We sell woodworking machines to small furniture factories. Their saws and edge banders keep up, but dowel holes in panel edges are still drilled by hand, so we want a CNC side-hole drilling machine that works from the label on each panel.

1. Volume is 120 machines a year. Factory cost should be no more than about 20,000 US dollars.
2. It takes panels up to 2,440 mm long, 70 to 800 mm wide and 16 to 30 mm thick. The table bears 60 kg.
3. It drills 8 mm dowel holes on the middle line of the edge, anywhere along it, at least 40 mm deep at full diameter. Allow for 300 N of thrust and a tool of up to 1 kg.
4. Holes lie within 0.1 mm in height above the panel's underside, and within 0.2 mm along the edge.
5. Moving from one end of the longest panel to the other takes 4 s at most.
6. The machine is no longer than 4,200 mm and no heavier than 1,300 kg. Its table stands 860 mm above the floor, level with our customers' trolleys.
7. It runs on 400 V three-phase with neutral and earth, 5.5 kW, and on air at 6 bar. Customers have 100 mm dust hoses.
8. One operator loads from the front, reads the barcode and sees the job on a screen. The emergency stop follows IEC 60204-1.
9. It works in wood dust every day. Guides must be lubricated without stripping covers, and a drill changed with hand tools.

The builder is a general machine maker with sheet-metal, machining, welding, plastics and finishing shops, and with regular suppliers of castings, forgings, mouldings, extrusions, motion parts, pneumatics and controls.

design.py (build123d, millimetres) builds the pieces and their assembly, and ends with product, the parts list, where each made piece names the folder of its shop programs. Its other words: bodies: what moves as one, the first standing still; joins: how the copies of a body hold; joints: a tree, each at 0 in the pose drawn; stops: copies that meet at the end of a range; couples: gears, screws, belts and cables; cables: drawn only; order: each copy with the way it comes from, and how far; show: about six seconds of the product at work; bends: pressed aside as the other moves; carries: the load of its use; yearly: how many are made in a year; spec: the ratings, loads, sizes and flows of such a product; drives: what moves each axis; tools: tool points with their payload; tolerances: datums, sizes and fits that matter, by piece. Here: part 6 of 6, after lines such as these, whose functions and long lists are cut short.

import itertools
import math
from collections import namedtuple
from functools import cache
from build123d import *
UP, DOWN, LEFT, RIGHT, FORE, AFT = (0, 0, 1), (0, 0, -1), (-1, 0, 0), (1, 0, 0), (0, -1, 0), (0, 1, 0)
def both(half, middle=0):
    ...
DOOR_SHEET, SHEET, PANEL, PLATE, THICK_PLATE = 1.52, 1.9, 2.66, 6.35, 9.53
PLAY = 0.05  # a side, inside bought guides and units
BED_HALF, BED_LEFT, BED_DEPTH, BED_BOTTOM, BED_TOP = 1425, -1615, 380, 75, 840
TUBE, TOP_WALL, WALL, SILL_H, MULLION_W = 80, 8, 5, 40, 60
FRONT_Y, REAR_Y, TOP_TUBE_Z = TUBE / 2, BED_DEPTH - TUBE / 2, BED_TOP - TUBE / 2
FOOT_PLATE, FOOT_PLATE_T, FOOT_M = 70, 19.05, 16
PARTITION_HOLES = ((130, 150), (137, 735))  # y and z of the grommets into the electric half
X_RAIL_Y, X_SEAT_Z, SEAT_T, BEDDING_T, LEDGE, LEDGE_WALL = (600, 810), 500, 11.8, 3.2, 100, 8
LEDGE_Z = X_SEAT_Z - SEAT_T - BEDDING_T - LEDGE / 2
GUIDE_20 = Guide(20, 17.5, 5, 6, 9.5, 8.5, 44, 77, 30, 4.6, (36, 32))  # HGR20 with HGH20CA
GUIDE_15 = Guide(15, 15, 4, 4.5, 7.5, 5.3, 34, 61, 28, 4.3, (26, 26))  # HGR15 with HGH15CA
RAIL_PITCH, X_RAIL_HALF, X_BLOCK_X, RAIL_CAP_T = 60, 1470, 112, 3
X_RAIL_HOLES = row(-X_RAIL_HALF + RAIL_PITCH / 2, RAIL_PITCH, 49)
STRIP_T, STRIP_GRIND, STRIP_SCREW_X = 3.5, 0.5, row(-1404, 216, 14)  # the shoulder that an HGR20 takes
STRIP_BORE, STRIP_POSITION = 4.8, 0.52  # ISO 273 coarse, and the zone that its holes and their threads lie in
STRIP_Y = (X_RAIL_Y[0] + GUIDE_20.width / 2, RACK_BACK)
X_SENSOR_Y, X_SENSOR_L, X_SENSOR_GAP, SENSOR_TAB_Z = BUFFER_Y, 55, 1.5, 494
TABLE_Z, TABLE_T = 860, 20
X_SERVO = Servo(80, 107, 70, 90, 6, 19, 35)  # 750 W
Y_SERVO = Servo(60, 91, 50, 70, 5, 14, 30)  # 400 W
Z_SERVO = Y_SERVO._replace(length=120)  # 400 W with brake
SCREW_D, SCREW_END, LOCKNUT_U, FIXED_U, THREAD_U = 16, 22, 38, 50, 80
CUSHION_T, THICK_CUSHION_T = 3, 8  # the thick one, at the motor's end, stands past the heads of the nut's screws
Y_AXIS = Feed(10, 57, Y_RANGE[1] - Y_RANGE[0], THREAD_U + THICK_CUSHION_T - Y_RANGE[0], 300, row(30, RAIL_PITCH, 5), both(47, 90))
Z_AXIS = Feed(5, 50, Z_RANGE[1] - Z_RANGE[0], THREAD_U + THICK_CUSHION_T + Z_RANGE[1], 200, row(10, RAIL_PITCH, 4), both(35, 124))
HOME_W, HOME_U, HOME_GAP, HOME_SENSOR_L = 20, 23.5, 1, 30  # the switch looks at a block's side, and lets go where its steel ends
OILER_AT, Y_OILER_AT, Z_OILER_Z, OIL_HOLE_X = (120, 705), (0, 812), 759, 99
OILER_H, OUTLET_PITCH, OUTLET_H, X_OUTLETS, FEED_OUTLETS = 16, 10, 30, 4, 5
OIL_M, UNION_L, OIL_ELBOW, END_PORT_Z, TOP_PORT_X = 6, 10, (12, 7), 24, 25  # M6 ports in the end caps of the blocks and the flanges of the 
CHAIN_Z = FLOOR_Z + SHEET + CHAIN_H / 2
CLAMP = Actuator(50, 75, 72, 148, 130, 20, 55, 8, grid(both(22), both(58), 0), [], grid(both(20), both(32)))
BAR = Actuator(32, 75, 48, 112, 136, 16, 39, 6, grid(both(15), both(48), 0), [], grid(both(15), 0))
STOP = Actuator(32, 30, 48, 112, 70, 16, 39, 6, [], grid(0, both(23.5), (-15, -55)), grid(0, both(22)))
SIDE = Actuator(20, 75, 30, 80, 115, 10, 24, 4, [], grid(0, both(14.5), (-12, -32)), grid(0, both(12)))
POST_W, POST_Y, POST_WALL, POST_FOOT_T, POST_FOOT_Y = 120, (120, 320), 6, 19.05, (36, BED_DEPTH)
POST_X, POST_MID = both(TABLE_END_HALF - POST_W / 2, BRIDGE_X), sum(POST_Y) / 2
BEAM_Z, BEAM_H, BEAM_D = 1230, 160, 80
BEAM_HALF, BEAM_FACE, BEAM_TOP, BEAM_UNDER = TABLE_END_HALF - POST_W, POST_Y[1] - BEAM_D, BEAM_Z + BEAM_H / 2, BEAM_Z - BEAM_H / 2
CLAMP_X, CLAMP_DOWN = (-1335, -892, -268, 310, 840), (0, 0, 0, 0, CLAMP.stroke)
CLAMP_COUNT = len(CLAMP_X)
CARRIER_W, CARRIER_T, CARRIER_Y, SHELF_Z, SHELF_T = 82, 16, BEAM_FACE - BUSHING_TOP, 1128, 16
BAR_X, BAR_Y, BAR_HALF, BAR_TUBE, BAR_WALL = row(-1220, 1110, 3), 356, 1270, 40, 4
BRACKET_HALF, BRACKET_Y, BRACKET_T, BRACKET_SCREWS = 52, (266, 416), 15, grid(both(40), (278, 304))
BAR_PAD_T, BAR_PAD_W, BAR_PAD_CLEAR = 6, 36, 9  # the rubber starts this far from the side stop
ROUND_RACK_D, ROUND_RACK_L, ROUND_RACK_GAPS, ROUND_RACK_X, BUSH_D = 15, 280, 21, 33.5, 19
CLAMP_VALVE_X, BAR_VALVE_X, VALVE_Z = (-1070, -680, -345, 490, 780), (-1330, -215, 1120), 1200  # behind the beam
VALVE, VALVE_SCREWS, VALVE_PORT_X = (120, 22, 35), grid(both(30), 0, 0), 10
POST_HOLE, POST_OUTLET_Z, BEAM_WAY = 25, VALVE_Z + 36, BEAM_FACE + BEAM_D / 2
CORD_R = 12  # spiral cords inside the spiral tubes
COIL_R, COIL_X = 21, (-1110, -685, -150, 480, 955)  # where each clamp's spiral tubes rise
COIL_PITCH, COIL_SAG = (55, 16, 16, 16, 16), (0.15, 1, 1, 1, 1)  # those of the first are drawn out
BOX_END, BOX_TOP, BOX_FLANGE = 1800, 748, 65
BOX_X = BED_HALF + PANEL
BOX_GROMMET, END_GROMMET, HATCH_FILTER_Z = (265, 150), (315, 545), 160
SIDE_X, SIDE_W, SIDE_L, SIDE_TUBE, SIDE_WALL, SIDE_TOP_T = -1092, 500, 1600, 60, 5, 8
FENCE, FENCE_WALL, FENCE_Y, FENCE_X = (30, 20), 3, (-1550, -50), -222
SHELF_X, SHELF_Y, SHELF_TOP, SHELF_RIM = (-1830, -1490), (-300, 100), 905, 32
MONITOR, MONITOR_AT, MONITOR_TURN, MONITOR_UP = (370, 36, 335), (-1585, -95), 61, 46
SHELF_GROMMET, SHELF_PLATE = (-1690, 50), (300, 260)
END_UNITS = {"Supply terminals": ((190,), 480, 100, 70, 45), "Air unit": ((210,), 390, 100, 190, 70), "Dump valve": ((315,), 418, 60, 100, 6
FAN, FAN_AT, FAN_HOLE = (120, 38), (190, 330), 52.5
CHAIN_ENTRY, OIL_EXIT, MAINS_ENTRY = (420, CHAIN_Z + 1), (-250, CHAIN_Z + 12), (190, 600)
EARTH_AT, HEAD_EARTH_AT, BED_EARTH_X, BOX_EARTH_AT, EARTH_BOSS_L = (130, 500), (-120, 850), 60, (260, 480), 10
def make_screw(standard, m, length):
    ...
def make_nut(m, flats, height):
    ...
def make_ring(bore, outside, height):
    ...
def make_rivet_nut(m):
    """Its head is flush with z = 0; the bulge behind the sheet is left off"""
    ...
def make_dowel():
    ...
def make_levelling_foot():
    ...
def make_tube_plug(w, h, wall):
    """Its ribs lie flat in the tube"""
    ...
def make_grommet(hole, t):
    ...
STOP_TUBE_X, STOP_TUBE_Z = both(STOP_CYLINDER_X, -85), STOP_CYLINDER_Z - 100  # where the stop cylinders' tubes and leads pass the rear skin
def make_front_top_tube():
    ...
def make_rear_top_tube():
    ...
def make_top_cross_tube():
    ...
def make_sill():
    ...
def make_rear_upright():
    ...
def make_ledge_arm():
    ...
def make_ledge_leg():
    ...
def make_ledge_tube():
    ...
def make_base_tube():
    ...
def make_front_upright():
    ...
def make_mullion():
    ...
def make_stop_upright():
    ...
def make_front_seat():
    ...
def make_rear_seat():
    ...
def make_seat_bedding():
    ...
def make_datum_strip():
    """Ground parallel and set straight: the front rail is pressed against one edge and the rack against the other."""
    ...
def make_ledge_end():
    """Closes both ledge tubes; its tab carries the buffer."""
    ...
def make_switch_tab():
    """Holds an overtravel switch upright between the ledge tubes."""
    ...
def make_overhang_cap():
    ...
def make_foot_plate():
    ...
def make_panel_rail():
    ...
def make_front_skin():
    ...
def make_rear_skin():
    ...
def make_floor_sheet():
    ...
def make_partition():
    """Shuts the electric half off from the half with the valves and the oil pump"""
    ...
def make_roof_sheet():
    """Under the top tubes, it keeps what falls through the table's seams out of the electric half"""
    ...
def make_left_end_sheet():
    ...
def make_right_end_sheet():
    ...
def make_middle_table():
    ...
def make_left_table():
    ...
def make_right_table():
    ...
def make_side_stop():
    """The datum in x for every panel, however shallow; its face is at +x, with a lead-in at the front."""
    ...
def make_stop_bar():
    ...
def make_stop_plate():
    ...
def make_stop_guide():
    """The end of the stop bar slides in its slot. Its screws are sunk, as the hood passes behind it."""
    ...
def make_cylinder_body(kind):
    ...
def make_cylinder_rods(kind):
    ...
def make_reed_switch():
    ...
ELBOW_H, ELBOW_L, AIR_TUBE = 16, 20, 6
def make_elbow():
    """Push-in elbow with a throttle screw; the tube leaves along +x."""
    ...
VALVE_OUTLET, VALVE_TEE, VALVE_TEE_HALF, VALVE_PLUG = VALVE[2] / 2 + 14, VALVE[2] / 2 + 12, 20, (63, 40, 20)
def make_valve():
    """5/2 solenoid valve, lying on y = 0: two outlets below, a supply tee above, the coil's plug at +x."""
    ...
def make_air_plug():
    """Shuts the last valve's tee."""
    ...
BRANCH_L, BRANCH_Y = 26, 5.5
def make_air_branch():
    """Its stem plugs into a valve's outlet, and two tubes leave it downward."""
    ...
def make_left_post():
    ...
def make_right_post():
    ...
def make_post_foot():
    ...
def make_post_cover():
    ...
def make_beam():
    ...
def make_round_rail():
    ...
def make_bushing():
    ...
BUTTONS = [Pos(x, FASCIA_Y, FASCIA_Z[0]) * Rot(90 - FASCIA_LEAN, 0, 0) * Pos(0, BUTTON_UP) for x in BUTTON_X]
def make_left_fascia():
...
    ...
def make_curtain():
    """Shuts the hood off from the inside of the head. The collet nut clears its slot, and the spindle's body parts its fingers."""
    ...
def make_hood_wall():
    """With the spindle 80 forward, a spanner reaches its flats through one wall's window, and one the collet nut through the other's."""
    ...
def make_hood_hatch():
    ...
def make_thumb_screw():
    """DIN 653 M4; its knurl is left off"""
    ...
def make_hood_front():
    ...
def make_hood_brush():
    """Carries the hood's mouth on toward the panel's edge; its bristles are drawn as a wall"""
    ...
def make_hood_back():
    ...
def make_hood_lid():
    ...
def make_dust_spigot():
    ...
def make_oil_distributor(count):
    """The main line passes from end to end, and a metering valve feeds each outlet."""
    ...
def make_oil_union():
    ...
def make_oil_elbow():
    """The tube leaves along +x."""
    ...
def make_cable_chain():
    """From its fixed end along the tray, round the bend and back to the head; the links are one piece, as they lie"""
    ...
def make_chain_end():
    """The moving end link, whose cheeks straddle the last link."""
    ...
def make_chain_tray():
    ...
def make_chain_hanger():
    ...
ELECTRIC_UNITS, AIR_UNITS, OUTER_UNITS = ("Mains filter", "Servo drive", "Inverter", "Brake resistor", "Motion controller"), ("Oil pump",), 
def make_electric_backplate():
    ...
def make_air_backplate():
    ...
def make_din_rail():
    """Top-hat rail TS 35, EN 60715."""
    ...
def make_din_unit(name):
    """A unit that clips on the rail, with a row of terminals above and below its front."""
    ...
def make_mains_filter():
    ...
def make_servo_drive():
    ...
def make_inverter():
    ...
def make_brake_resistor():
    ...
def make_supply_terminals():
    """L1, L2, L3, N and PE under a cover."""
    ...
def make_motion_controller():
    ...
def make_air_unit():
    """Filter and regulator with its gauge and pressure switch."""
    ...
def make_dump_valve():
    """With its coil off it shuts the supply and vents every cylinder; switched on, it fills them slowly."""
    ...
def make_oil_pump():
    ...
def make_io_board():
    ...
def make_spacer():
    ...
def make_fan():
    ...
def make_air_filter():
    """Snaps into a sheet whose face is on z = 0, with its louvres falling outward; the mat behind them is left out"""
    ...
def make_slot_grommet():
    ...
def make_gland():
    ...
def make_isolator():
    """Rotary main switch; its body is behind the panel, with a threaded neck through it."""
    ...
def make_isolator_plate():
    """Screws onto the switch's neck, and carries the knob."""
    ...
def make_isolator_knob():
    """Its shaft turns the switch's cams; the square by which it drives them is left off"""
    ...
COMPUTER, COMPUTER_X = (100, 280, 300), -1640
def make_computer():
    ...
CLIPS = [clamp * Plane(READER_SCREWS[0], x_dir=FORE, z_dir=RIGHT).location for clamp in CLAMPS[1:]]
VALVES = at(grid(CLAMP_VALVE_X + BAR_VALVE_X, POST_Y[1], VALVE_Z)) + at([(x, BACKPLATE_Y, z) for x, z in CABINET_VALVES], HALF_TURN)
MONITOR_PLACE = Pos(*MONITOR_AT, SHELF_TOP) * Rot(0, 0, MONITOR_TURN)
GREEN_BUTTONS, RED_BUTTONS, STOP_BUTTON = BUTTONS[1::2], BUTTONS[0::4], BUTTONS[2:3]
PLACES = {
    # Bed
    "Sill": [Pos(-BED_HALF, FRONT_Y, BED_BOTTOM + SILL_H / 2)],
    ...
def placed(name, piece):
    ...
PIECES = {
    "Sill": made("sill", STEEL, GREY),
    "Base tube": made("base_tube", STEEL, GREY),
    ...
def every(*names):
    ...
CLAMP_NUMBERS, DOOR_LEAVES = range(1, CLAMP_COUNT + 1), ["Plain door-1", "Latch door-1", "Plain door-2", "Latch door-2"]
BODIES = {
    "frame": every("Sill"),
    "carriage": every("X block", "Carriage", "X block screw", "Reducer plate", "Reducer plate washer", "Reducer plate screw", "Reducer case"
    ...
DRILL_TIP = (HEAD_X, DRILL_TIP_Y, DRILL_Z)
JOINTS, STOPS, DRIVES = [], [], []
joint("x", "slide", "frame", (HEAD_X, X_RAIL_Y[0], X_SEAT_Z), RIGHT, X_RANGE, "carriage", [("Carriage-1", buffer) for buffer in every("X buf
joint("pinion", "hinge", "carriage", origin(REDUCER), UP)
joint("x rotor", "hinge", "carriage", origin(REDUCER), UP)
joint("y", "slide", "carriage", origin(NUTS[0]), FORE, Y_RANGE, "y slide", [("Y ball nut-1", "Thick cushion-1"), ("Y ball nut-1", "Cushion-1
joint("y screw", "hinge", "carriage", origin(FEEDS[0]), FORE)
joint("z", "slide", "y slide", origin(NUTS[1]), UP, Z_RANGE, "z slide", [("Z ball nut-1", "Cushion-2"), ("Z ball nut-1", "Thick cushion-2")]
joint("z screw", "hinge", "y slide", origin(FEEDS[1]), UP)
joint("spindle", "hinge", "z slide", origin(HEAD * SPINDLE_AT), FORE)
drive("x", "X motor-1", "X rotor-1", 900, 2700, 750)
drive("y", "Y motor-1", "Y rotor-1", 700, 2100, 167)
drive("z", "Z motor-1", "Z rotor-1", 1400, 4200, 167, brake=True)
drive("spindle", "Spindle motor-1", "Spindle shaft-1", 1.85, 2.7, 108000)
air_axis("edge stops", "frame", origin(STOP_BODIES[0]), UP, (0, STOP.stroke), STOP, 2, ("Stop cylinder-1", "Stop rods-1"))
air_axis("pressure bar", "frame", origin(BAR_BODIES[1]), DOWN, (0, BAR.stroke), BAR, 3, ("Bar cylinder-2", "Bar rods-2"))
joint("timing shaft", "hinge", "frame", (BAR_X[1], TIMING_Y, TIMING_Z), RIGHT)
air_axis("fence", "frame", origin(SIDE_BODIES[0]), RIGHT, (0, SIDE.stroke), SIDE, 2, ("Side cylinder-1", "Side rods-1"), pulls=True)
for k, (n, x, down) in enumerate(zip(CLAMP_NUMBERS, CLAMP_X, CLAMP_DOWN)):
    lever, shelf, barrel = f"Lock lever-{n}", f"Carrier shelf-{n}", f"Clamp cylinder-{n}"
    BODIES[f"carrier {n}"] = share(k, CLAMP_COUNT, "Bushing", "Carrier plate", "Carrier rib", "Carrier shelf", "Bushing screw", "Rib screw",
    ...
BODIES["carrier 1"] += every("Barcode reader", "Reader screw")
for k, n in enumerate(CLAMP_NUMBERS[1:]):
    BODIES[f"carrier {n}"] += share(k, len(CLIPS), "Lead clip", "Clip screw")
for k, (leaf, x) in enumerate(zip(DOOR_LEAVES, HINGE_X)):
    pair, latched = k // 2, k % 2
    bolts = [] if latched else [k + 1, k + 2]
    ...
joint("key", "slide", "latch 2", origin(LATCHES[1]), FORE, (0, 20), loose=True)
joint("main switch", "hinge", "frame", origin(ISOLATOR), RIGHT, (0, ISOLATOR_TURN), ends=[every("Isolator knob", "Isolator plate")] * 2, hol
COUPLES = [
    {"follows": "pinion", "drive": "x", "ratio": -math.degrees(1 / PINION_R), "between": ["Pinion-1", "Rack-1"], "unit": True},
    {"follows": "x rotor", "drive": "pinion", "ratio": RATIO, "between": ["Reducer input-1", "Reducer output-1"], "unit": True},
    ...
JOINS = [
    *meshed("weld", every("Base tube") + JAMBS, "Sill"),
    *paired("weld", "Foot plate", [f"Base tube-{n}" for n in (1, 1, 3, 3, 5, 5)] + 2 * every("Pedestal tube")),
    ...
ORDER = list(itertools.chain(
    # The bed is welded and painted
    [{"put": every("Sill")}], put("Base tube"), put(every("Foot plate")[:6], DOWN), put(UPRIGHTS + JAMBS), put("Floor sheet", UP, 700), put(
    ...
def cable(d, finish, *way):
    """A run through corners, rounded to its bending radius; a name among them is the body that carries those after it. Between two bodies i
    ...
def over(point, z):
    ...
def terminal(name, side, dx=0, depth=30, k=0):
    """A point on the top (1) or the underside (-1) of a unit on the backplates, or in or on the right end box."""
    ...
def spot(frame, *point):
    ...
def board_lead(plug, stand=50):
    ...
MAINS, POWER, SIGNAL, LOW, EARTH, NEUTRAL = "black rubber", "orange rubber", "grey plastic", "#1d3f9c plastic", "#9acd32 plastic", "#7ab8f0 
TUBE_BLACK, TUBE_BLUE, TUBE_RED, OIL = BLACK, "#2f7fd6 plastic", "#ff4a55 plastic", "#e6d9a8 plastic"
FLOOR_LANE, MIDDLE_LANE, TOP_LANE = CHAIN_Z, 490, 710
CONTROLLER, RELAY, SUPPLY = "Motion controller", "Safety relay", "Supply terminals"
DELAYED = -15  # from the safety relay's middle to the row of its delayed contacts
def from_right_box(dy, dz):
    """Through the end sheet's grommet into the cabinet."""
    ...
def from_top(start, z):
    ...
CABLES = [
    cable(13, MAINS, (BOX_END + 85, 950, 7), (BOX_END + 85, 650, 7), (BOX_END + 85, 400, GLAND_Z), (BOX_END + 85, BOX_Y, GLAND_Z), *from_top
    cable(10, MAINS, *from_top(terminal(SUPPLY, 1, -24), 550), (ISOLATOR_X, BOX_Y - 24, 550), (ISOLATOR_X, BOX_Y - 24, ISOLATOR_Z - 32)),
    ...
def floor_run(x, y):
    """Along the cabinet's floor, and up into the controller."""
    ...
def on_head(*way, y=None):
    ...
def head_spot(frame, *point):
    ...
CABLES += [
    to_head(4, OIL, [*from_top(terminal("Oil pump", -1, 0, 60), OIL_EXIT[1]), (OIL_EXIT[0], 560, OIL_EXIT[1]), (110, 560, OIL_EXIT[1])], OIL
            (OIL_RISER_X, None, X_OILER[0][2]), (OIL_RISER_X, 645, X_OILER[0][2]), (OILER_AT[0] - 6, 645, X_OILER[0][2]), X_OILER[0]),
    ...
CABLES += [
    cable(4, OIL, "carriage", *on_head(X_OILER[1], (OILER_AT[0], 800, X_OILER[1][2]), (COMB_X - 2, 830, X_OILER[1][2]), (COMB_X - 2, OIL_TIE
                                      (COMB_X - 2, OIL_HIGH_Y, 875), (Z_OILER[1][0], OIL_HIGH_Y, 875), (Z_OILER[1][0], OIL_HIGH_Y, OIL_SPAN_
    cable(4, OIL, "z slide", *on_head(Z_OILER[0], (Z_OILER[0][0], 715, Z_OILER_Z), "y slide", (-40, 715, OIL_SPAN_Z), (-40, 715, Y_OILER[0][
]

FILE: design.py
UNION_MOUTHS = [head_spot(place, 0, 0, UNION_L) for place in PLACES["Oil union"]]
ELBOW_MOUTHS = [[head_spot(place, out, 0, OIL_ELBOW[1]) for out in (OIL_ELBOW[0] + 18, OIL_ELBOW[0])] for place in PLACES["Oil elbow"]]
X_OIL, Y_OIL, Z_OIL = ([spot(oiler, *p) for p in oil_outlets(count, OUTLET_H)] for oiler, count in zip(OILERS, (X_OUTLETS, FEED_OUTLETS, FEED_OUTLETS)))
for start, k, x in zip(X_OIL, (2, 0, 1, 3), (45, 30, 30, 45)):  # under the carriage to each X block
    mouth, y = UNION_MOUTHS[k], start[1]
    CABLES.append(cable(3, OIL, "carriage", *on_head(*from_top(start, 595), (OIL_HOLE_X, y, 595), (OIL_HOLE_X, y, mouth[2]), (x, y, mouth[2]), (x, *mouth[1:]), mouth)))
for start, end, z in zip(Y_OIL, (UNION_MOUTHS[4:5], *[ELBOW_MOUTHS[k] for k in (3, 2, 1, 0)]), (672, 680, 672, 680, 672)):
    CABLES.append(cable(3, OIL, "y slide", *on_head(*from_top(start, z), over(end[0], z), *end)))
for start, end, x in zip(Z_OIL, (ELBOW_MOUTHS[6], ELBOW_MOUTHS[7], UNION_MOUTHS[5:], ELBOW_MOUTHS[5], ELBOW_MOUTHS[4]), (6, 0, -6, 0, 6)):
    CABLES.append(cable(3, OIL, "z slide", *on_head(start, (x, *start[1:]), (x, *end[0][1:]), *end)))

# Overtravel switches, computer and monitor
COMPUTER_TOP, COMPUTER_SIDE = BED_BOTTOM + SHEET + 8 + COMPUTER[2], COMPUTER_X + COMPUTER[0] / 2
LOW_WAY, HIGH_WAY = PARTITION_HOLES
for switch, entry, y in zip(PLACES["X switch"], (CHAIN_ENTRY[0] - 54, CHAIN_ENTRY[0] + 58), (200, 225)):
    tail = spot(switch, 0, 0, -X_SENSOR_L)
    out = tail[0] - math.copysign(130, tail[0])
    CABLES.append(cable(4, MAINS, tail, over(tail, LEDGE_Z), (out, X_SENSOR_Y, LEDGE_Z), (out, X_SENSOR_Y, CHAIN_Z), (out, 500, CHAIN_Z), (entry, 500, CHAIN_Z), (entry, 270, CHAIN_Z), (entry, y, FLOOR_LANE + 15),
                        *floor_run(y / 2.5 - 150, y)))
CABLES += [
    cable(6, SIGNAL, (COMPUTER_SIDE, FAN_AT[0] + 5, FAN_AT[1] - 4), (-1330, FAN_AT[0] + 5, FAN_AT[1] - 4), (-1330, LOW_WAY[0] + 5, LOW_WAY[1]), *floor_run(-50, LOW_WAY[0] + 5)),
    cable(5, LOW, (COMPUTER_SIDE, FAN_AT[0] - 5, FAN_AT[1] - 4), (-1340, FAN_AT[0] - 5, FAN_AT[1] - 4), (-1340, LOW_WAY[0] - 5, LOW_WAY[1]), (518, LOW_WAY[0] - 5, LOW_WAY[1]), (518, 110, 470),
          *from_top(terminal("Power supply", -1, -10, 90), 505)[::-1]),
    cable(8, MAINS, spot(MONITOR_PLACE, 80, MONITOR[1], 130), spot(MONITOR_PLACE, 80, 110, 130), (*SHELF_GROMMET, SHELF_TOP + 60), (*SHELF_GROMMET, SHELF_TOP - 50),
          (-BOX_X - BOX_GROMMET[0], BOX_GROMMET[1], BOX_TOP + 45), (-BOX_X - BOX_GROMMET[0], BOX_GROMMET[1], BOX_TOP - 80), (COMPUTER_X, BOX_GROMMET[1], COMPUTER_TOP + 90), (COMPUTER_X, BOX_GROMMET[1], COMPUTER_TOP)),
]

# The stop cylinders' tubes and leads run outside the rear skin: air goes in at the left grommet, and the leads at the right one
for k, switch in enumerate(PLACES["Stop switch"]):
    reed, y, x = spot(switch, 2, 0, 0), 462 + 6 * k, STOP_TUBE_X[1] + 10 * k - 5
    CABLES.append(cable(4, MAINS, reed, (reed[0], y, reed[2]), (reed[0], y, STOP_TUBE_Z), (x, y, STOP_TUBE_Z), (x, 322, STOP_TUBE_Z), (x, 322, FLOOR_LANE + 10), (x, 187 - 8 * k, FLOOR_LANE + 10), *floor_run(10 * k - 30, 187 - 8 * k)))


def down_the_post(k):
    """The k-th line from the bridge goes down the right post and through the roof sheet's grommet."""
    x, y = POST_X[1] + 10 * (k % 2) - 5, POST_MID + 10 * (k // 2) - 25
    return [(x, y, 1100), (x, y, 710)]


def into_controller(k):
    end = terminal(CONTROLLER, -1, 90 - 7 * k, 20)
    return [*down_the_post(k), (1310 + 8 * (k % 2), 205 + 5 * k, 640), (1310 + 8 * (k % 2), 205 + 5 * k, 215), over(end, 215), end]


def into_post(side, dx, dz):
    """From behind the beam through a post's grommet."""
    return [(POST_X[side] + dx, y, POST_OUTLET_Z + dz) for y in (365, 280)]


for k, button in enumerate(BUTTONS):
    y, z = 250 + 8 * k, BEAM_TOP + 20
    below = [*down_the_post(k), (1300, 205, TOP_LANE - 22), *from_top(terminal(RELAY, 1, 0, 90), TOP_LANE - 22)[::-1]] if button is STOP_BUTTON[0] else into_controller(k)
    CABLES.append(cable(4, SIGNAL, spot(button, 0, 0, -BUTTON_L), (button.position.X, y, z), (below[0][0], y, z), over(below[0], BEAM_TOP - 20), *below))

# Air supply and the valves' coils
BEAM_VALVES = sorted(VALVES[:-2], key=lambda valve: -valve.position.X)
FENCE_VALVE, STOP_VALVE = VALVES[-2:]
AIR_X, AIR_Z = BOX_END + 35, END_UNITS["Dump valve"][1]
AIR_Y, DUMP_Y = (both(END_UNITS[name][2] / 2, END_UNITS[name][0][0]) for name in OUTER_UNITS)


def tee(valve, side):
    return spot(valve, side * VALVE_TEE_HALF, VALVE[1] / 2, VALVE_TEE)


def coil_lead(valve, side):
    return [spot(valve, VALVE_PLUG[0] + 5.5 * side, VALVE_PLUG[1], z) for z in (VALVE_PLUG[2], VALVE_PLUG[2] + 55)]


def outlet(valve, side, branch=0):
    """The mouth of a valve's outlet, or of one leg of the branch in it."""
    return spot(valve, side * VALVE_PORT_X, VALVE[1] / 2 + branch * BRANCH_Y, -VALVE_OUTLET - abs(branch) * BRANCH_L)


def into_right_box(start, dy, dz):
    """From a unit on the box's end, through its grommet and on into the cabinet."""
    y, z = END_GROMMET[0] + dy, END_GROMMET[1]
    return [*from_top(start, 505), (AIR_X + 5, y, z), (1700, y, z), (1600, MAINS_ENTRY[0] + dy, MAINS_ENTRY[1] + dz), *from_right_box(dy, dz)]


FIRST_TEE, LAST_TEE, CABINET_TEE = tee(BEAM_VALVES[0], 1), tee(BEAM_VALVES[-1], -1), tee(FENCE_VALVE, 1)
LEVEL_WAY, LEVEL_INPUT = (HIGH_WAY[0], HIGH_WAY[1] - 7), terminal(CONTROLLER, 1, 10, 25)  # the lead of the oil pump's level switch
CABLES += [
    cable(10, TUBE_BLUE, (AIR_X, 1150, 5), (AIR_X, 640, 5), (AIR_X, 400, 235), (AIR_X, 115, 235), (AIR_X, 115, AIR_Z), (AIR_X, AIR_Y[0], AIR_Z)),
    cable(8, TUBE_BLUE, (AIR_X, AIR_Y[1], AIR_Z), (AIR_X, DUMP_Y[0], AIR_Z)),
    cable(8, TUBE_BLUE, (AIR_X, DUMP_Y[1], AIR_Z), (AIR_X, 395, AIR_Z), (AIR_X, 395, 735), (1400, 395, 735), (1400, 395, 900), (1400, FIRST_TEE[1], 1000), (1400, FIRST_TEE[1], 1190),
          (1260, 385, 1190), (1215, *FIRST_TEE[1:]), FIRST_TEE),
    *[cable(8, TUBE_BLUE, tee(a, -1), tee(b, 1)) for a, b in zip(BEAM_VALVES, BEAM_VALVES[1:])],
    cable(8, TUBE_BLUE, LAST_TEE, (-1440, *LAST_TEE[1:]), (-1490, 365, POST_OUTLET_Z - 3), *into_post(0, 3, -3), (POST_X[0] + 3, POST_MID + 4, 1100), (POST_X[0] + 3, POST_MID + 4, 600),
          (POST_X[0] + 3, FAN_AT[0], FAN_AT[1] + 6), (-1300, FAN_AT[0], FAN_AT[1] + 6), (-1100, *CABINET_TEE[1:]), CABINET_TEE),
    cable(8, TUBE_BLUE, tee(FENCE_VALVE, -1), tee(STOP_VALVE, 1)),
    cable(8, SIGNAL, *board_lead("beam valves", 110), (1300, 150, 650), (1330, down_the_post(11)[0][1], 650), *down_the_post(11)[::-1], over(down_the_post(11)[0], 1180), *into_post(1, 4, -4)[::-1],
          (1290, 385, POST_OUTLET_Z + 39), *coil_lead(BEAM_VALVES[0], 1)[::-1]),
    *[cable(6, SIGNAL, *coil_lead(a, -1), *coil_lead(b, 1)[::-1]) for a, b in zip(BEAM_VALVES, BEAM_VALVES[1:])],
    cable(6, SIGNAL, *board_lead("cabinet valves", 137), over(board_lead("cabinet valves", 137)[1], HIGH_WAY[1]), (-100, HIGH_WAY[0] + 5, HIGH_WAY[1]), over(coil_lead(STOP_VALVE, -1)[1], HIGH_WAY[1]), coil_lead(STOP_VALVE, -1)[0]),
    cable(4, SIGNAL, *coil_lead(STOP_VALVE, 1), *coil_lead(FENCE_VALVE, -1)[::-1]),
    cable(5, LOW, *board_lead("pump", 147), over(board_lead("pump", 147)[1], HIGH_WAY[1]), (-100, HIGH_WAY[0] - 5, HIGH_WAY[1]), *from_top(terminal("Oil pump", 1, -30, 60), HIGH_WAY[1] - 30)[::-1]),
    cable(4, SIGNAL, *from_top(terminal("Oil pump", 1, -10, 60), HIGH_WAY[1] - 45), (-100, *LEVEL_WAY), (LEVEL_INPUT[0], *LEVEL_WAY), (LEVEL_INPUT[0], LEVEL_WAY[0], 440),
          *from_top(LEVEL_INPUT, 440)[::-1]),
    cable(4, SIGNAL, *into_right_box((AIR_X, AIR_Y[1] - 12, AIR_Z + 22), -7, -5), (1270, 170, 560), (1270, 170, 230), *from_top(terminal(CONTROLLER, -1, 0, 20), 230)[::-1]),
    cable(4, LOW, *into_right_box(terminal("Dump valve", 1, 0, 35), 0, -7), (1230, 175, TOP_LANE - 30), *from_top(terminal(RELAY, 1, DELAYED, 100), TOP_LANE - 30)[::-1]),
]


def mouths(name):
    return [spot(elbow, ELBOW_L, 0, ELBOW_H) for elbow in PLACES[name]]


# Tubes to the cylinders of the edge stops, the fence and the pressure bar
for k, mouth in enumerate(mouths("Stop elbow")):
    side, far = 2 * (k % 2) - 1, 2 * (k // 2) - 1
    x, z, port, y, rise = STOP_TUBE_X[0] + 4 * side, STOP_TUBE_Z - 4 * far, outlet(STOP_VALVE, side, far), 340 + 8 * far, mouth[0] - 35 - 12 * (k % 2)
    across = [(x, 440 + 8 * (k % 2), z), (rise, 440 + 8 * (k % 2), z)] if far > 0 else [(x, mouth[1], z)]
    CABLES.append(cable(AIR_TUBE, TUBE_BLACK, *from_top(port, 470), (port[0], 255 + 8 * far, 420), (port[0], 255 + 8 * far, FLOOR_LANE - 4 * far), (x, y, FLOOR_LANE - 4 * far), (x, y, z), *across, (across[-1][0], *mouth[1:]), mouth))
for k, mouth in enumerate(mouths("Side elbow")):
    side, near = 2 * (k % 2) - 1, 2 * (k // 2) - 1
    x, z, port, out = SIDE_X + 4 * side, TOP_TUBE_Z + 4 * near, outlet(FENCE_VALVE, side, near), mouth[1] + 45 * (k % 2)
    jog = [(mouth[0] + 40, out, mouth[2]), (mouth[0] + 15, *mouth[1:])] if k % 2 else []
    CABLES.append(cable(AIR_TUBE, TUBE_BLACK, *from_top(port, 465 + 8 * side), (x, 150 + 4 * near, 465 + 8 * side), (x, 150 + 4 * near, z), (x, -50, z), (x, -110, mouth[2]), (x, out, mouth[2]), *jog, mouth))
for k, mouth in enumerate(mouths("Bar elbow")):
    port = outlet(VALVES[CLAMP_COUNT + k // 2], 2 * (k % 2) - 1)
    CABLES.append(cable(AIR_TUBE, TUBE_BLACK, port, over(port, 1117), (port[0], BAR_Y + 60 + 8 * (k % 2), 1117), (mouth[0], BAR_Y + 60 + 8 * (k % 2), mouth[2]), mouth))


def spiral(n, lower, radius):
    """The ends and quarter turns of a spiral that hangs in a curve from a clamp's upper or lower port to the beam; at both ends it heads backward."""
    mouth, y = mouths("Clamp elbow")[2 * n - 2 + lower], 215 if lower else 258
    sag = [Vector(way) * COIL_SAG[n - 1] for way in (((90, 0, -15), (0, 0, -130)) if lower else ((25, 0, -80), (0, 0, -160)))]
    first = Vector(mouth[0], y, mouth[2] - (0 if lower else 45)) - Vector(AFT).cross(sag[0].normalized()) * COIL_R
    last = Vector(COIL_X[n - 1] - 22 * (1 - lower), y, 1124 - 12 * (1 - lower))
    curve = Bezier(first, first + sag[0], last + sag[1], last)
    quarters = 4 * round(curve.length / COIL_PITCH[n - 1] * COIL_R / radius)
    at = lambda t: curve @ t + (Vector(AFT).cross(curve % t) * math.cos(t * quarters * math.pi / 2) + Vector(AFT) * math.sin(t * quarters * math.pi / 2)) * radius
    turns = [[f"carrier {n}" if 2 * q <= quarters else "frame", list(at(q / quarters)), list((at(q / quarters + 1e-4) - at(q / quarters - 1e-4)).normalized())] for q in range(1, quarters)]
    return at(0), turns, at(1)


def spliced(tail, turns, head):
    return {**tail, "through": tail["through"] + turns + head["through"]}


# Two spiral tubes to each clamp let it slide along the beam
for k, mouth in enumerate(mouths("Clamp elbow")):
    n, lower = k // 2 + 1, k % 2
    (start, turns, end), port = spiral(n, lower, COIL_R), outlet(VALVES[n - 1], 2 * lower - 1)
    tail = cable(AIR_TUBE, TUBE_RED, f"carrier {n}", mouth, *([] if lower else [(mouth[0], 186, mouth[2]), (mouth[0], start.Y - 22, start.Z)]), start)
    CABLES.append(spliced(tail, turns, cable(AIR_TUBE, TUBE_RED, end, (end.X, 282 + 4 * lower, end.Z), (port[0], 282 + 4 * lower, end.Z), over(port, end.Z), port)))

# Its reed switch's lead loops over a clip, goes on as a spiral cord inside the lower tube's turns, and runs along the back of the beam; the reader's lead takes the upper tube
LEAD_Y = POST_Y[1] + 3
for k, (n, x, valve) in enumerate(zip(CLAMP_NUMBERS, CLAMP_X, CLAMP_VALVE_X)):
    (start, turns, end), reed = spiral(n, 1, CORD_R), spot(PLACES["Reed switch"][k], 2, 0, 0)
    eye = spot(CLIPS[k - 1], CLIP_OUT, 0, 4)
    loop = [(x + 84, 190, 1130), (x + 76, 160, 1180), over(eye, eye[2] - 20), over(eye, eye[2] + 24), (x + 90, 176, eye[2] + 24)] if k else []
    tail = cable(4, MAINS, f"carrier {n}", reed, (x + 80, *reed[1:]), *loop, (x + 92, 182, 1080), (start.X, 184, start.Z + 8), (start.X, 200, start.Z), start)
    rise, z, turn = valve - 52, 1263 - 5 * k, math.radians(45 + 42 * k)
    CABLES.append(spliced(tail, turns, cable(4, MAINS, end, (end.X, 274, end.Z), (rise, 274, end.Z), (rise, LEAD_Y, end.Z), (rise, LEAD_Y, z), (1290, LEAD_Y, z),
                                             *into_post(1, 7 * math.cos(turn), 7 * math.sin(turn)), over(down_the_post(6 + k)[0], 1190), *into_controller(6 + k))))
READER_LEAD, (start, turns, end) = (CLAMP_X[0] + CARRIER_W / 2 + 40, CARRIER_Y, BEAM_Z + 8), spiral(1, 0, CORD_R)
CABLES.append(spliced(cable(4, MAINS, "carrier 1", READER_LEAD, (READER_LEAD[0], 194, READER_LEAD[2]), (READER_LEAD[0], 188, 1170), (READER_LEAD[0] + 12, 205, 1100), (start.X, 232, start.Z + 6), start), turns,
                      cable(4, MAINS, end, (end.X, 292, end.Z), (-1400, 292, end.Z), (-1400, LEAD_Y, end.Z), (-1400, LEAD_Y, 1255), (-1480, LEAD_Y, 1255), *into_post(0, -4, 4),
                            (POST_X[0] - 4, POST_MID - 4, 1100), (POST_X[0] - 4, POST_MID - 4, 600), (COMPUTER_X, POST_MID, COMPUTER_TOP + 60), (COMPUTER_X, POST_MID, COMPUTER_TOP))))


PANEL_T = 30


def clamps_at(down):
    return {f"clamp {n}": down - drawn for n, drawn in zip(CLAMP_NUMBERS, CLAMP_DOWN)}


SHOW = [
    {"move": {"edge stops": STOP.stroke, "fence": SIDE.stroke, **clamps_at(0)}, "seconds": 0.6},
    {"move": {**clamps_at(CLAMP.stroke - PANEL_T), "pressure bar": BAR_TOP - BAR_TUBE - BAR_PAD_T - TABLE_Z - PANEL_T}, "seconds": 0.5},
    {"move": {"edge stops": 0, "x": 200, "spindle": 720}, "seconds": 0.5},
    {"move": {"y": 100, "spindle": 1800}, "seconds": 0.6},
    {"move": {"y": 0, "spindle": 2880}, "seconds": 0.6},
    {"move": {"x": 1550, "z": 12, "spindle": 5040}, "seconds": 1.8},
    {"move": {"y": 100, "spindle": 6120}, "seconds": 0.6},
    {"move": {"y": 0, "spindle": 7200}, "seconds": 0.6},
    {"move": {**clamps_at(0), "pressure bar": 0, "fence": 0, "z": 46}, "seconds": 0.5},
]


TOLERANCES = {
    # One bushed jig of full length drills the datum strip and its seat, so that all its screws go in
    "Datum strip": {"features": [{"at": [x, 0, 0.5], "position": STRIP_POSITION} for x in STRIP_SCREW_X]},
    "Front seat": {"features": [{"at": [x, sum(STRIP_Y) / 2 - X_RAIL_Y[0], -SEAT_T / 2], "position": STRIP_POSITION} for x in STRIP_SCREW_X]},
    "together": [["Side stop", "Left table"]],  # the stop is squared on the table's length, and the dowel holes are then reamed through both
}

if __name__ == "__main__":
    assembly = Compound(children=[
        *placed("Sill", make_sill()),  # Sill
        *placed("Base tube", make_base_tube()),  # Base tube
        *placed("Foot plate", make_foot_plate()),  # Foot plate
        *placed("Rear upright", make_rear_upright()),  # Rear upright
        *placed("Stop upright", make_stop_upright()),  # Stop upright
        *placed("Front upright", make_front_upright()),  # Front upright
        *placed("Mullion", make_mullion()),  # Mullion
        *placed("Front top tube", make_front_top_tube()),  # Front top tube
        *placed("Rear top tube", make_rear_top_tube()),  # Rear top tube
        *placed("Top cross tube", make_top_cross_tube()),  # Top cross tube
        *placed("Overhang cap", make_overhang_cap()),  # Overhang cap
        *placed("Panel rail", make_panel_rail()),  # Panel rail
        *placed("Ledge arm", make_ledge_arm()),  # Ledge arm
        *placed("Ledge leg", make_ledge_leg()),  # Ledge leg
        *placed("Ledge tube", make_ledge_tube()),  # Ledge tube
        *placed("Front seat", make_front_seat()),  # Front seat
        *placed("Rear seat", make_rear_seat()),  # Rear seat
        *placed("Seat bedding", make_seat_bedding()),  # Seat bedding
        *placed("Seat screw", make_screw("ISO10642", 6, 25)),  # Seat screw
        *placed("Datum strip", make_datum_strip()),  # Datum strip
        *placed("Strip screw", make_screw("ISO10642", 4, 12)),  # Strip screw
        *placed("Ledge end", make_ledge_end()),  # Ledge end
        *placed("Switch tab", make_switch_tab()),  # Switch tab
        *placed("Floor sheet", make_floor_sheet()),  # Floor sheet
        *placed("Partition", make_partition()),  # Partition
        *placed("Roof sheet", make_roof_sheet()),  # Roof sheet
        *placed("Front skin", make_front_skin()),  # Front skin
        *placed("Rear skin", make_rear_skin()),  # Rear skin
        *placed("Left end sheet", make_left_end_sheet()),  # Left end sheet
        *placed("Right end sheet", make_right_end_sheet()),  # Right end sheet
        *placed("Door stop", make_door_stop()),  # Door stop
        *placed("Chain tray", make_chain_tray()),  # Chain tray
        *placed("Tube plug", make_tube_plug(TUBE, SILL_H, WALL)),  # Tube plug
        *placed("Levelling foot", make_levelling_foot()),  # Levelling foot
        *placed("Foot nut", make_nut(FOOT_M, 24, 8)),  # Foot nut
        *placed("X rail", make_rail(GUIDE_20, both(X_RAIL_HALF), X_RAIL_HOLES)),  # X rail
        *placed("X rail screw", make_screw("ISO4762", 5, 20)),  # X rail screw
        *placed("Rail cap", make_rail_cap()),  # Rail cap
        *placed("X block", make_guide_block(GUIDE_20)),  # X block
        *placed("Rack", make_rack()),  # Rack
        *placed("Rack screw", make_screw("ISO4762", 5, 20)),  # Rack screw
        *placed("X buffer", make_x_buffer()),  # X buffer
        *placed("X switch", make_proximity_switch(12, X_SENSOR_L)),  # X switch
        *placed("X switch nut", make_nut(12, 17, 4)),  # X switch nut
        *placed("Carriage", make_carriage()),  # Carriage
        *placed("X block screw", make_screw("ISO4762", 5, 20)),  # X block screw
        *placed("Reducer plate", make_reducer_plate()),  # Reducer plate
        *placed("Reducer plate washer", make_ring(6.4, 12, 1.6)),  # Reducer plate washer
        *placed("Reducer plate screw", make_screw("ISO4762", 6, 25)),  # Reducer plate screw
        *placed("Reducer case", make_reducer_case()),  # Reducer case
        *placed("Reducer output", make_reducer_output()),  # Reducer output
        *placed("Reducer input", make_reducer_input()),  # Reducer input
        *placed("Reducer screw", make_screw("ISO4762", 6, 20)),  # Reducer screw
        *placed("Pinion", make_pinion()),  # Pinion
        *placed("Pinion screw", make_screw("ISO4026", 5, 6)),  # Pinion screw
        *placed("Pinion washer", make_ring(6.6, 28, 3)),  # Pinion washer
        *placed("Pinion end screw", make_screw("ISO4762", 6, 16)),  # Pinion end screw
        *placed("Pinion guard", make_pinion_guard()),  # Pinion guard
        *placed("Guard screw", make_screw("ISO4762", 5, 60)),  # Guard screw
        *placed("X motor", make_servo_case(X_SERVO)),  # X motor
        *placed("X rotor", make_servo_rotor(X_SERVO)),  # X rotor
        *placed("X motor screw", make_screw("ISO4762", 6, 20)),  # X motor screw
        *placed("Oil distributor", make_oil_distributor(X_OUTLETS)),  # Oil distributor
        *placed("Slide distributor", make_oil_distributor(FEED_OUTLETS)),  # Slide distributor
        *placed("Oil distributor screw", make_screw("ISO4762", 5, 30)),  # Oil distributor screw
        *placed("Oil union", make_oil_union()),  # Oil union
        *placed("Oil elbow", make_oil_elbow()),  # Oil elbow
        *placed("Lead comb", make_lead_comb()),  # Lead comb
        *placed("Comb screw", make_screw("ISO7380", 4, 10)),  # Comb screw
        *placed("Chain hanger", make_chain_hanger()),  # Chain hanger
        *placed("Hanger screw", make_screw("ISO4762", 6, 16)),  # Hanger screw
        *placed("Cable chain", make_cable_chain()),  # Cable chain
        *placed("Chain end", make_chain_end()),  # Chain end
        *placed("Chain tray screw", make_screw("ISO7380", 5, 12)),  # Chain tray screw
        *placed("Chain tray nut", make_nut(5, 8, 4.7)),  # Chain tray nut
        *placed("Chain hanger screw", make_screw("ISO10642", 5, 16)),  # Chain hanger screw
        *placed("Chain hanger nut", make_nut(5, 8, 4.7)),  # Chain hanger nut
        *placed("Y rail", make_rail(GUIDE_15, (0, Y_AXIS.rail_l), Y_AXIS.rail_holes)),  # Y rail

        *placed("Z rail", make_rail(GUIDE_15, (0, Z_AXIS.rail_l), Z_AXIS.rail_holes)),  # Z rail
        *placed("Y rail screw", make_screw("ISO4762", 4, 20)),  # Y rail screw
        *placed("Z rail screw", make_screw("ISO4762", 4, 20)),  # Z rail screw
        *placed("Feed block", make_guide_block(GUIDE_15)),  # Feed block
        *placed("Y ball screw", make_ball_screw(Y_AXIS)),  # Y ball screw
        *placed("Y ball nut", make_ball_nut(Y_AXIS)),  # Y ball nut
        *placed("Z ball screw", make_ball_screw(Z_AXIS)),  # Z ball screw
        *placed("Z ball nut", make_ball_nut(Z_AXIS)),  # Z ball nut
        *placed("Nut housing", make_nut_housing()),  # Nut housing
        *placed("Ball nut screw", make_screw("ISO4762", 5, 20)),  # Ball nut screw
        *placed("Fixed support", make_fixed_support()),  # Fixed support
        *placed("Fixed bearing", make_fixed_bearing()),  # Fixed bearing
        *placed("Locknut", make_nut(12, 19, FIXED_U - 0.5 - LOCKNUT_U)),  # Locknut
        *placed("Free support", make_free_support()),  # Free support
        *placed("Free outer ring", make_ring(15.2, 26, 8)),  # Free outer ring
        *placed("Free inner ring", make_ring(10, 15.1, 8)),  # Free inner ring
        *placed("Circlip", make_circlip()),  # Circlip
        *placed("Thick cushion", make_cushion(THICK_CUSHION_T)),  # Thick cushion
        *placed("Cushion", make_cushion(CUSHION_T)),  # Cushion
        *placed("Support screw", make_screw("ISO4762", 6, 45)),  # Support screw
        *placed("Coupling", make_coupling()),  # Coupling
        *placed("Motor mount", make_motor_mount()),  # Motor mount
        *placed("Mount dowel", make_dowel()),  # Mount dowel
        *placed("Mount screw", make_screw("ISO4762", 6, 25)),  # Mount screw
        *placed("Home plate", make_home_plate()),  # Home plate
        *placed("Home plate screw", make_screw("ISO7380", 4, 10)),  # Home plate screw
        *placed("Home switch", make_proximity_switch(8, HOME_SENSOR_L)),  # Home switch
        *placed("Home switch nut", make_nut(8, 13, 4)),  # Home switch nut
        *placed("Y motor", make_servo_case(Y_SERVO)),  # Y motor
        *placed("Y rotor", make_servo_rotor(Y_SERVO)),  # Y rotor
        *placed("Z motor", make_servo_case(Z_SERVO)),  # Z motor
        *placed("Z rotor", make_servo_rotor(Z_SERVO)),  # Z rotor
        *placed("Feed motor screw", make_screw("ISO4762", 5, 16)),  # Feed motor screw
        *placed("Y slide", make_y_slide()),  # Y slide
        *placed("Column", make_column()),  # Column
        *placed("Column dowel", make_dowel()),  # Column dowel
        *placed("Column screw", make_screw("ISO4762", 8, 25)),  # Column screw
        *placed("Feed block screw", make_screw("ISO4762", 4, 20)),  # Feed block screw
        *placed("Housing screw", make_screw("ISO4762", 5, 25)),  # Housing screw
        *placed("Z plate", make_z_plate()),  # Z plate
        *placed("Spindle motor", make_spindle_motor()),  # Spindle motor
        *placed("Spindle shaft", make_spindle_shaft()),  # Spindle shaft
        *placed("Spindle screw", make_screw("ISO4762", 8, 25)),  # Spindle screw
        *placed("Spindle dowel", make_dowel()),  # Spindle dowel
        *placed("Collet", make_collet()),  # Collet
        *placed("Collet nut", make_collet_nut()),  # Collet nut
        *placed("Drill", make_drill()),  # Drill
        *placed("Cover roof", make_cover_roof()),  # Cover roof
        *placed("Cover left", make_cover_left()),  # Cover left
        *placed("Cover right", make_cover_right()),  # Cover right
        *placed("Cover screw", make_screw("ISO7380", 5, 10)),  # Cover screw
        *placed("Cover face", make_cover_face()),  # Cover face
        *placed("Curtain", make_curtain()),  # Curtain
        *placed("Face screw", make_screw("ISO7380", 4, 10)),  # Face screw
        *placed("Hood back", make_hood_back()),  # Hood back
        *placed("Hood wall", make_hood_wall()),  # Hood wall
        *placed("Hood front", make_hood_front()),  # Hood front
        *placed("Hood lid", make_hood_lid()),  # Hood lid
        *placed("Hood brush", make_hood_brush()),  # Hood brush
        *placed("Hood hatch", make_hood_hatch()),  # Hood hatch
        *placed("Thumb screw", make_thumb_screw()),  # Thumb screw
        *placed("Hood screw", make_screw("ISO7380", 4, 10)),  # Hood screw
        *placed("Dust spigot", make_dust_spigot()),  # Dust spigot
        *placed("Spigot screw", make_screw("ISO7380", 4, 10)),  # Spigot screw
        *placed("Left table", make_left_table()),  # Left table
        *placed("Middle table", make_middle_table()),  # Middle table
        *placed("Right table", make_right_table()),  # Right table
        *placed("Table screw", make_screw("ISO10642", 6, 30)),  # Table screw
        *placed("Side stop", make_side_stop()),  # Side stop
        *placed("Side stop dowel", make_dowel()),  # Side stop dowel
        *placed("Side stop screw", make_screw("ISO10642", 6, 40)),  # Side stop screw
        *placed("Stop cylinder", make_cylinder_body(STOP)),  # Stop cylinder
        *placed("Stop rods", make_cylinder_rods(STOP)),  # Stop rods
        *placed("Stop elbow", make_elbow()),  # Stop elbow
        *placed("Stop switch", make_reed_switch()),  # Stop switch
        *placed("Stop cylinder screw", make_screw("ISO4762", 6, 50)),  # Stop cylinder screw
        *placed("Stop bar", make_stop_bar()),  # Stop bar
        *placed("Stop bar screw", make_screw("ISO4762", 6, 50)),  # Stop bar screw
        *placed("Stop plate", make_stop_plate()),  # Stop plate
        *placed("Stop plate screw", make_screw("ISO7380", 6, 20)),  # Stop plate screw
        *placed("Stop guide", make_stop_guide()),  # Stop guide
        *placed("Stop guide washer", make_ring(6.4, 18, 1.6)),  # Stop guide washer
        *placed("Stop guide screw", make_screw("ISO7380", 6, 50)),  # Stop guide screw
        *placed("Post foot", make_post_foot()),  # Post foot
        *placed("Left post", make_left_post()),  # Left post
        *placed("Right post", make_right_post()),  # Right post
        *placed("Beam", make_beam()),  # Beam
        *placed("Post bolt", make_screw("ISO10642", 8, 30)),  # Post bolt
        *placed("Post cover", make_post_cover()),  # Post cover
        *placed("Post cover screw", make_screw("ISO7380", 5, 10)),  # Post cover screw
        *placed("Round rail", make_round_rail()),  # Round rail
        *placed("Round rail screw", make_screw("ISO4762", 6, 12)),  # Round rail screw
        *placed("Left fascia", make_left_fascia()),  # Left fascia
        *placed("Right fascia", make_right_fascia()),  # Right fascia
        *placed("Fascia cheek", make_fascia_cheek()),  # Fascia cheek
        *placed("Fascia screw", make_screw("ISO7380", 5, 10)),  # Fascia screw
        *placed("Green button", make_button_body()),  # Green button
        *placed("Green cap", make_button_cap(24)),  # Green cap
        *placed("Red button", make_button_body()),  # Red button
        *placed("Red cap", make_button_cap(24)),  # Red cap
        *placed("Emergency stop", make_button_body()),  # Emergency stop
        *placed("Mushroom", make_button_cap(42)),  # Mushroom
        *placed("Button nut", make_nut(22, 26, 5)),  # Button nut
        *placed("Valve", make_valve()),  # Valve
        *placed("Valve screw", make_screw("ISO4762", 4, 30)),  # Valve screw
        *placed("Air plug", make_air_plug()),  # Air plug
        *placed("Air branch", make_air_branch()),  # Air branch
        *placed("Bushing", make_bushing()),  # Bushing
        *placed("Carrier plate", make_carrier_plate()),  # Carrier plate
        *placed("Carrier rib", make_carrier_rib()),  # Carrier rib
        *placed("Carrier shelf", make_carrier_shelf()),  # Carrier shelf
        *placed("Bushing screw", make_screw("ISO4762", 6, 20)),  # Bushing screw
        *placed("Rib screw", make_screw("ISO4762", 5, 20)),  # Rib screw
        *placed("Shelf screw", make_screw("ISO4762", 6, 20)),  # Shelf screw
        *placed("Rail clamp", make_rail_clamp()),  # Rail clamp
        *placed("Rail clamp screw", make_screw("ISO4762", 5, 30)),  # Rail clamp screw
        *placed("Lock lever", make_lock_lever()),  # Lock lever
        *placed("Clamp cylinder", make_cylinder_body(CLAMP)),  # Clamp cylinder
        *placed("Clamp rods", make_cylinder_rods(CLAMP)),  # Clamp rods
        *placed("Clamp elbow", make_elbow()),  # Clamp elbow
        *placed("Reed switch", make_reed_switch()),  # Reed switch
        *placed("Clamp cylinder screw", make_screw("ISO4762", 8, 30)),  # Clamp cylinder screw
        *placed("Clamp shoe", make_clamp_shoe()),  # Clamp shoe
        *placed("Shoe screw", make_screw("ISO4762", 8, 16)),  # Shoe screw
        *placed("Clamp pad", make_clamp_pad()),  # Clamp pad
        *placed("Barcode reader", make_barcode_reader()),  # Barcode reader
        *placed("Reader screw", make_screw("ISO4762", 4, 50)),  # Reader screw
        *placed("Lead clip", make_lead_clip()),  # Lead clip
        *placed("Clip screw", make_screw("ISO7380", 4, 10)),  # Clip screw
        *placed("Bar bracket", make_bar_bracket()),  # Bar bracket
        *placed("Bracket screw", make_screw("ISO4762", 6, 22)),  # Bracket screw
        *placed("Bar cylinder", make_cylinder_body(BAR)),  # Bar cylinder
        *placed("Bar rods", make_cylinder_rods(BAR)),  # Bar rods
        *placed("Bar elbow", make_elbow()),  # Bar elbow
        *placed("Bar cylinder screw", make_screw("ISO4762", 6, 20)),  # Bar cylinder screw
        *placed("Pressure bar", make_pressure_bar()),  # Pressure bar
        *placed("Bar screw", make_screw("ISO4762", 6, 16)),  # Bar screw
        *placed("Bar plug", make_tube_plug(BAR_TUBE, BAR_TUBE, BAR_WALL)),  # Bar plug
        *placed("Bar pad", make_bar_pad()),  # Bar pad
        *placed("Round rack", make_round_rack()),  # Round rack
        *placed("Rack bush", make_ring(ROUND_RACK_D + 2 * PLAY, BUSH_D + 0.03, BRACKET_T)),  # Rack bush
        *placed("Timing shaft", make_timing_shaft()),  # Timing shaft
        *placed("Timing pinion", make_timing_pinion()),  # Timing pinion
        *placed("Timing pin", make_timing_pin()),  # Timing pin
        *placed("Shaft block", make_shaft_block()),  # Shaft block
        *placed("Shaft block screw", make_screw("ISO4762", 5, 55)),  # Shaft block screw
        *placed("Side flange", make_side_flange()),  # Side flange
        *placed("Side tube", make_side_tube()),  # Side tube
        *placed("Side cross tube", make_side_cross_tube()),  # Side cross tube
        *placed("Positioner tube", make_positioner_tube()),  # Positioner tube
        *placed("Side nose", make_side_nose()),  # Side nose
        *placed("Pedestal front", make_pedestal_front()),  # Pedestal front
        *placed("Pedestal back", make_pedestal_back()),  # Pedestal back
        *placed("Pedestal tube", make_pedestal_tube()),  # Pedestal tube
        *placed("Side washer", make_ring(8.4, 16, 1.6)),  # Side washer
        *placed("Side bolt", make_screw("ISO4762", 8, 25)),  # Side bolt
        *placed("Side top", make_side_top()),  # Side top
        *placed("Side top screw", make_screw("ISO10642", 5, 16)),  # Side top screw
        *placed("Side cylinder", make_cylinder_body(SIDE)),  # Side cylinder
        *placed("Side rods", make_cylinder_rods(SIDE)),  # Side rods
        *placed("Side elbow", make_elbow()),  # Side elbow
        *placed("Side cylinder screw", make_screw("ISO4762", 4, 30)),  # Side cylinder screw
        *placed("Fence arm", make_fence_arm()),  # Fence arm
        *placed("Fence arm screw", make_screw("ISO4762", 4, 16)),  # Fence arm screw
        *placed("Fence", make_fence()),  # Fence
        *placed("Fence screw", make_screw("ISO7380", 5, 16)),  # Fence screw
        *placed("Fence plug", make_tube_plug(*FENCE, FENCE_WALL)),  # Fence plug
        *placed("Left box shell", make_left_box_shell()),  # Left box shell
        *placed("Right box shell", make_right_box_shell()),  # Right box shell
        *placed("Box front", make_box_front()),  # Box front
        *placed("Box panel", make_box_panel()),  # Box panel
        *placed("Box back", make_box_back()),  # Box back
        *placed("Box screw", make_screw("ISO7380", 5, 10)),  # Box screw
        *placed("Box hatch", make_box_hatch()),  # Box hatch
        *placed("Hatch screw", make_screw("ISO7380", 4, 10)),  # Hatch screw
        *placed("Shelf bracket", make_shelf_bracket()),  # Shelf bracket
        *placed("Shelf bracket screw", make_screw("ISO4762", 8, 16)),  # Shelf bracket screw
        *placed("Strut foot", make_strut_foot()),  # Strut foot
        *placed("Strut screw", make_screw("ISO10642", 6, 12)),  # Strut screw
        *placed("Strut", make_strut()),  # Strut
        *placed("Shelf plate", make_shelf_plate()),  # Shelf plate
        *placed("Monitor shelf", make_monitor_shelf()),  # Monitor shelf
        *placed("Monitor base", make_monitor_base()),  # Monitor base
        *placed("Monitor", make_monitor()),  # Monitor
        *placed("Screen", make_screen()),  # Screen
        *placed("Computer", make_computer()),  # Computer
        *placed("Electric backplate", make_electric_backplate()),  # Electric backplate
        *placed("Air backplate", make_air_backplate()),  # Air backplate
        *placed("Backplate screw", make_screw("ISO7380", 6, 10)),  # Backplate screw
        *placed("DIN rail", make_din_rail()),  # DIN rail
        *placed("DIN rail screw", make_screw("ISO7380", 4, 8)),  # DIN rail screw
        *placed("Breaker", make_din_unit("Breaker")),  # Breaker
        *placed("Contactor", make_din_unit("Contactor")),  # Contactor
        *placed("Terminal block", make_din_unit("Terminal block")),  # Terminal block
        *placed("Drive breaker", make_din_unit("Drive breaker")),  # Drive breaker
        *placed("Control breaker", make_din_unit("Control breaker")),  # Control breaker
        *placed("Power supply", make_din_unit("Power supply")),  # Power supply
        *placed("Safety relay", make_din_unit("Safety relay")),  # Safety relay
        *placed("Neutral bar", make_din_unit("Neutral bar")),  # Neutral bar
        *placed("Earth bar", make_din_unit("Earth bar")),  # Earth bar
        *placed("Mains filter", make_mains_filter()),  # Mains filter
        *placed("Servo drive", make_servo_drive()),  # Servo drive
        *placed("Inverter", make_inverter()),  # Inverter
        *placed("Brake resistor", make_brake_resistor()),  # Brake resistor
        *placed("Motion controller", make_motion_controller()),  # Motion controller
        *placed("Air unit", make_air_unit()),  # Air unit
        *placed("Dump valve", make_dump_valve()),  # Dump valve
        *placed("Supply terminals", make_supply_terminals()),  # Supply terminals
        *placed("Oil pump", make_oil_pump()),  # Oil pump
        *placed("Unit screw", make_screw("ISO7380", 5, 10)),  # Unit screw
        *placed("Earth boss", make_ring(5, 12, EARTH_BOSS_L)),  # Earth boss
        *placed("Earth washer", make_ring(5.3, 10, 0.6)),  # Earth washer
        *placed("Earth lug", make_ring(5.3, 12, 1)),  # Earth lug
        *placed("Earth screw", make_screw("ISO7380", 5, 10)),  # Earth screw
        *placed("Spacer", make_spacer()),  # Spacer
        *placed("Output board", make_io_board()),  # Output board
        *placed("Board screw", make_screw("ISO4762", 3, 6)),  # Board screw
        *placed("Fan", make_fan()),  # Fan
        *placed("Fan screw", make_screw("ISO4762", 4, 45)),  # Fan screw
        *placed("Air filter", make_air_filter()),  # Air filter
        *placed("Gland", make_gland()),  # Gland
        *placed("Gland nut", make_nut(25, 32, 6)),  # Gland nut
        *placed("Isolator", make_isolator()),  # Isolator
        *placed("Isolator plate", make_isolator_plate()),  # Isolator plate
        *placed("Isolator knob", make_isolator_knob()),  # Isolator knob
        *placed("Grommet", make_grommet(30, SHEET)),  # Grommet
        *placed("Post grommet", make_grommet(POST_HOLE, POST_WALL)),  # Post grommet
        *placed("Slot grommet", make_slot_grommet()),  # Slot grommet
        *placed("End grommet", make_grommet(30, PANEL)),  # End grommet
        *placed("Plain door", make_plain_door()),  # Plain door
        *placed("Latch door", make_latch_door()),  # Latch door
        *placed("Hinge strip", make_hinge_strip()),  # Hinge strip
        *placed("Frame leaf", make_hinge_leaf(False)),  # Frame leaf
        *placed("Door leaf", make_hinge_leaf(True)),  # Door leaf
        *placed("Frame leaf screw", make_screw("ISO10642", 5, 16)),  # Frame leaf screw
        *placed("Door leaf screw", make_screw("ISO10642", 5, 12)),  # Door leaf screw
        *placed("Latch case", make_latch_case()),  # Latch case
        *placed("Latch barrel", make_latch_barrel()),  # Latch barrel
        *placed("Latch screw", make_screw("ISO7380", 4, 6)),  # Latch screw
        *placed("Latch cam", make_latch_cam()),  # Latch cam
        *placed("Cam screw", make_screw("ISO7380", 5, 10)),  # Cam screw
        *placed("Key", make_key()),  # Key
        *placed("Bolt case", make_bolt_case()),  # Bolt case
        *placed("Shoot bolt", make_shoot_bolt()),  # Shoot bolt
        *placed("Door magnet", make_door_magnet()),  # Door magnet
        *placed("Rivet nut M3", make_rivet_nut(3)),  # Rivet nut M3
        *placed("Rivet nut M4", make_rivet_nut(4)),  # Rivet nut M4
        *placed("Rivet nut M5", make_rivet_nut(5)),  # Rivet nut M5
    ])

product = {
    "name": "CNC side-hole drilling machine",
    "yearly": 120,
    "pieces": PIECES,
    "bodies": BODIES,
    "joins": JOINS,
    "joints": JOINTS,
    "stops": STOPS,
    "couples": COUPLES,
    "bends": [["Curtain-1", "Spindle motor-1"]],
    "drives": DRIVES,
    "tools": [{"on": "Drill-1", "at": list(DRILL_TIP), "payload_kg": 1}],
    # Supply: 400 V three-phase with neutral and earth, 20 A, by gland and supply terminals; four poles go on by main switch and breaker to the filter
    #   From the filter the phases go by the contactor to the drives, and the neutral to its bar, which serves the servo drives and the power supply
    #   X, Y, Z motors (230 V; 14, 8 and 8 A peak): a pole of the 10 A breaker and a servo drive each, by a power and an encoder lead through the chain
    #   Spindle (380 V, 8 A): the inverter, with its brake resistor, by a screened lead through the chain
    # 24 V, 10 A (7 in use) from the power supply, behind its 6 A breaker and ahead of the contactor: controller, safety relay, fan, computer and monitor
    #   Through the safety relay's delayed contacts: the contactor, the dump valve (0.13 A), the output board, and by that the ten valves (0.13 A each), the Z brake and the oil pump
    #   Z brake (0.4 A): relay K1 of the output board, by two cores of the Z power lead; oil pump (0.9 A): relay K2
    #   Valves: the board's transistors, by a multicore that drops a pair of cores at each coil; the pressure bar's three switch together
    #   Home and overtravel switches (the left one also homes X), reed switches, pressure switch, the oil pump's level switch and five buttons: inputs of the controller
    #   The drill feeds only with air present, both stop cylinders down, and each clamp a second off its top switch, whatever the panel's thickness
    #   Emergency stop, category 1: both channels to the safety relay. At once it opens the quick-stop inputs, so the drives and the spindle brake
    #     The controller closes the Z brake when Z stands, and lets clamps and pressure bar go only when the spindle stands
    #     After 3 s the delayed contacts drop contactor, output board and dump valve in any case, so all cylinders are vented. The main switch vents the air too
    # Earth: from the supply terminals to the right end box and the earth bar; from that to backplate, bed, filter, drives, power supply and, through the chain, carriage
    # From the computer: 5 V USB to the barcode reader, and 24 V, video and touch in one sheath to the monitor
    # Air: 6 bar from regulator and dump valve to the valves on the beam, then down the left post to those in the cabinet's left half
    # Oil: from the pump through the chain to three distributors, and on to all twelve guide blocks and both ball nuts; the racks are greased by hand
    # Cooling: the fan draws through the right end box's filter and keeps the electric half above the room's pressure; the air leaves by the rear skin's filter
    "cables": CABLES,
    "order": ORDER,
    "show": SHOW,
    "tolerances": TOLERANCES,
    "carries": [{"on": every("Left table", "Middle table", "Right table"), "newtons": 600}],
    "spec": {
        "grams": 1000000,
        "volts": 400,
        "watts": 5500,
        "loads": [{"on": "Drill-1", "newtons": 300, "way": list(AFT), "at": list(DRILL_TIP)}],  # the drill's thrust
    },
}
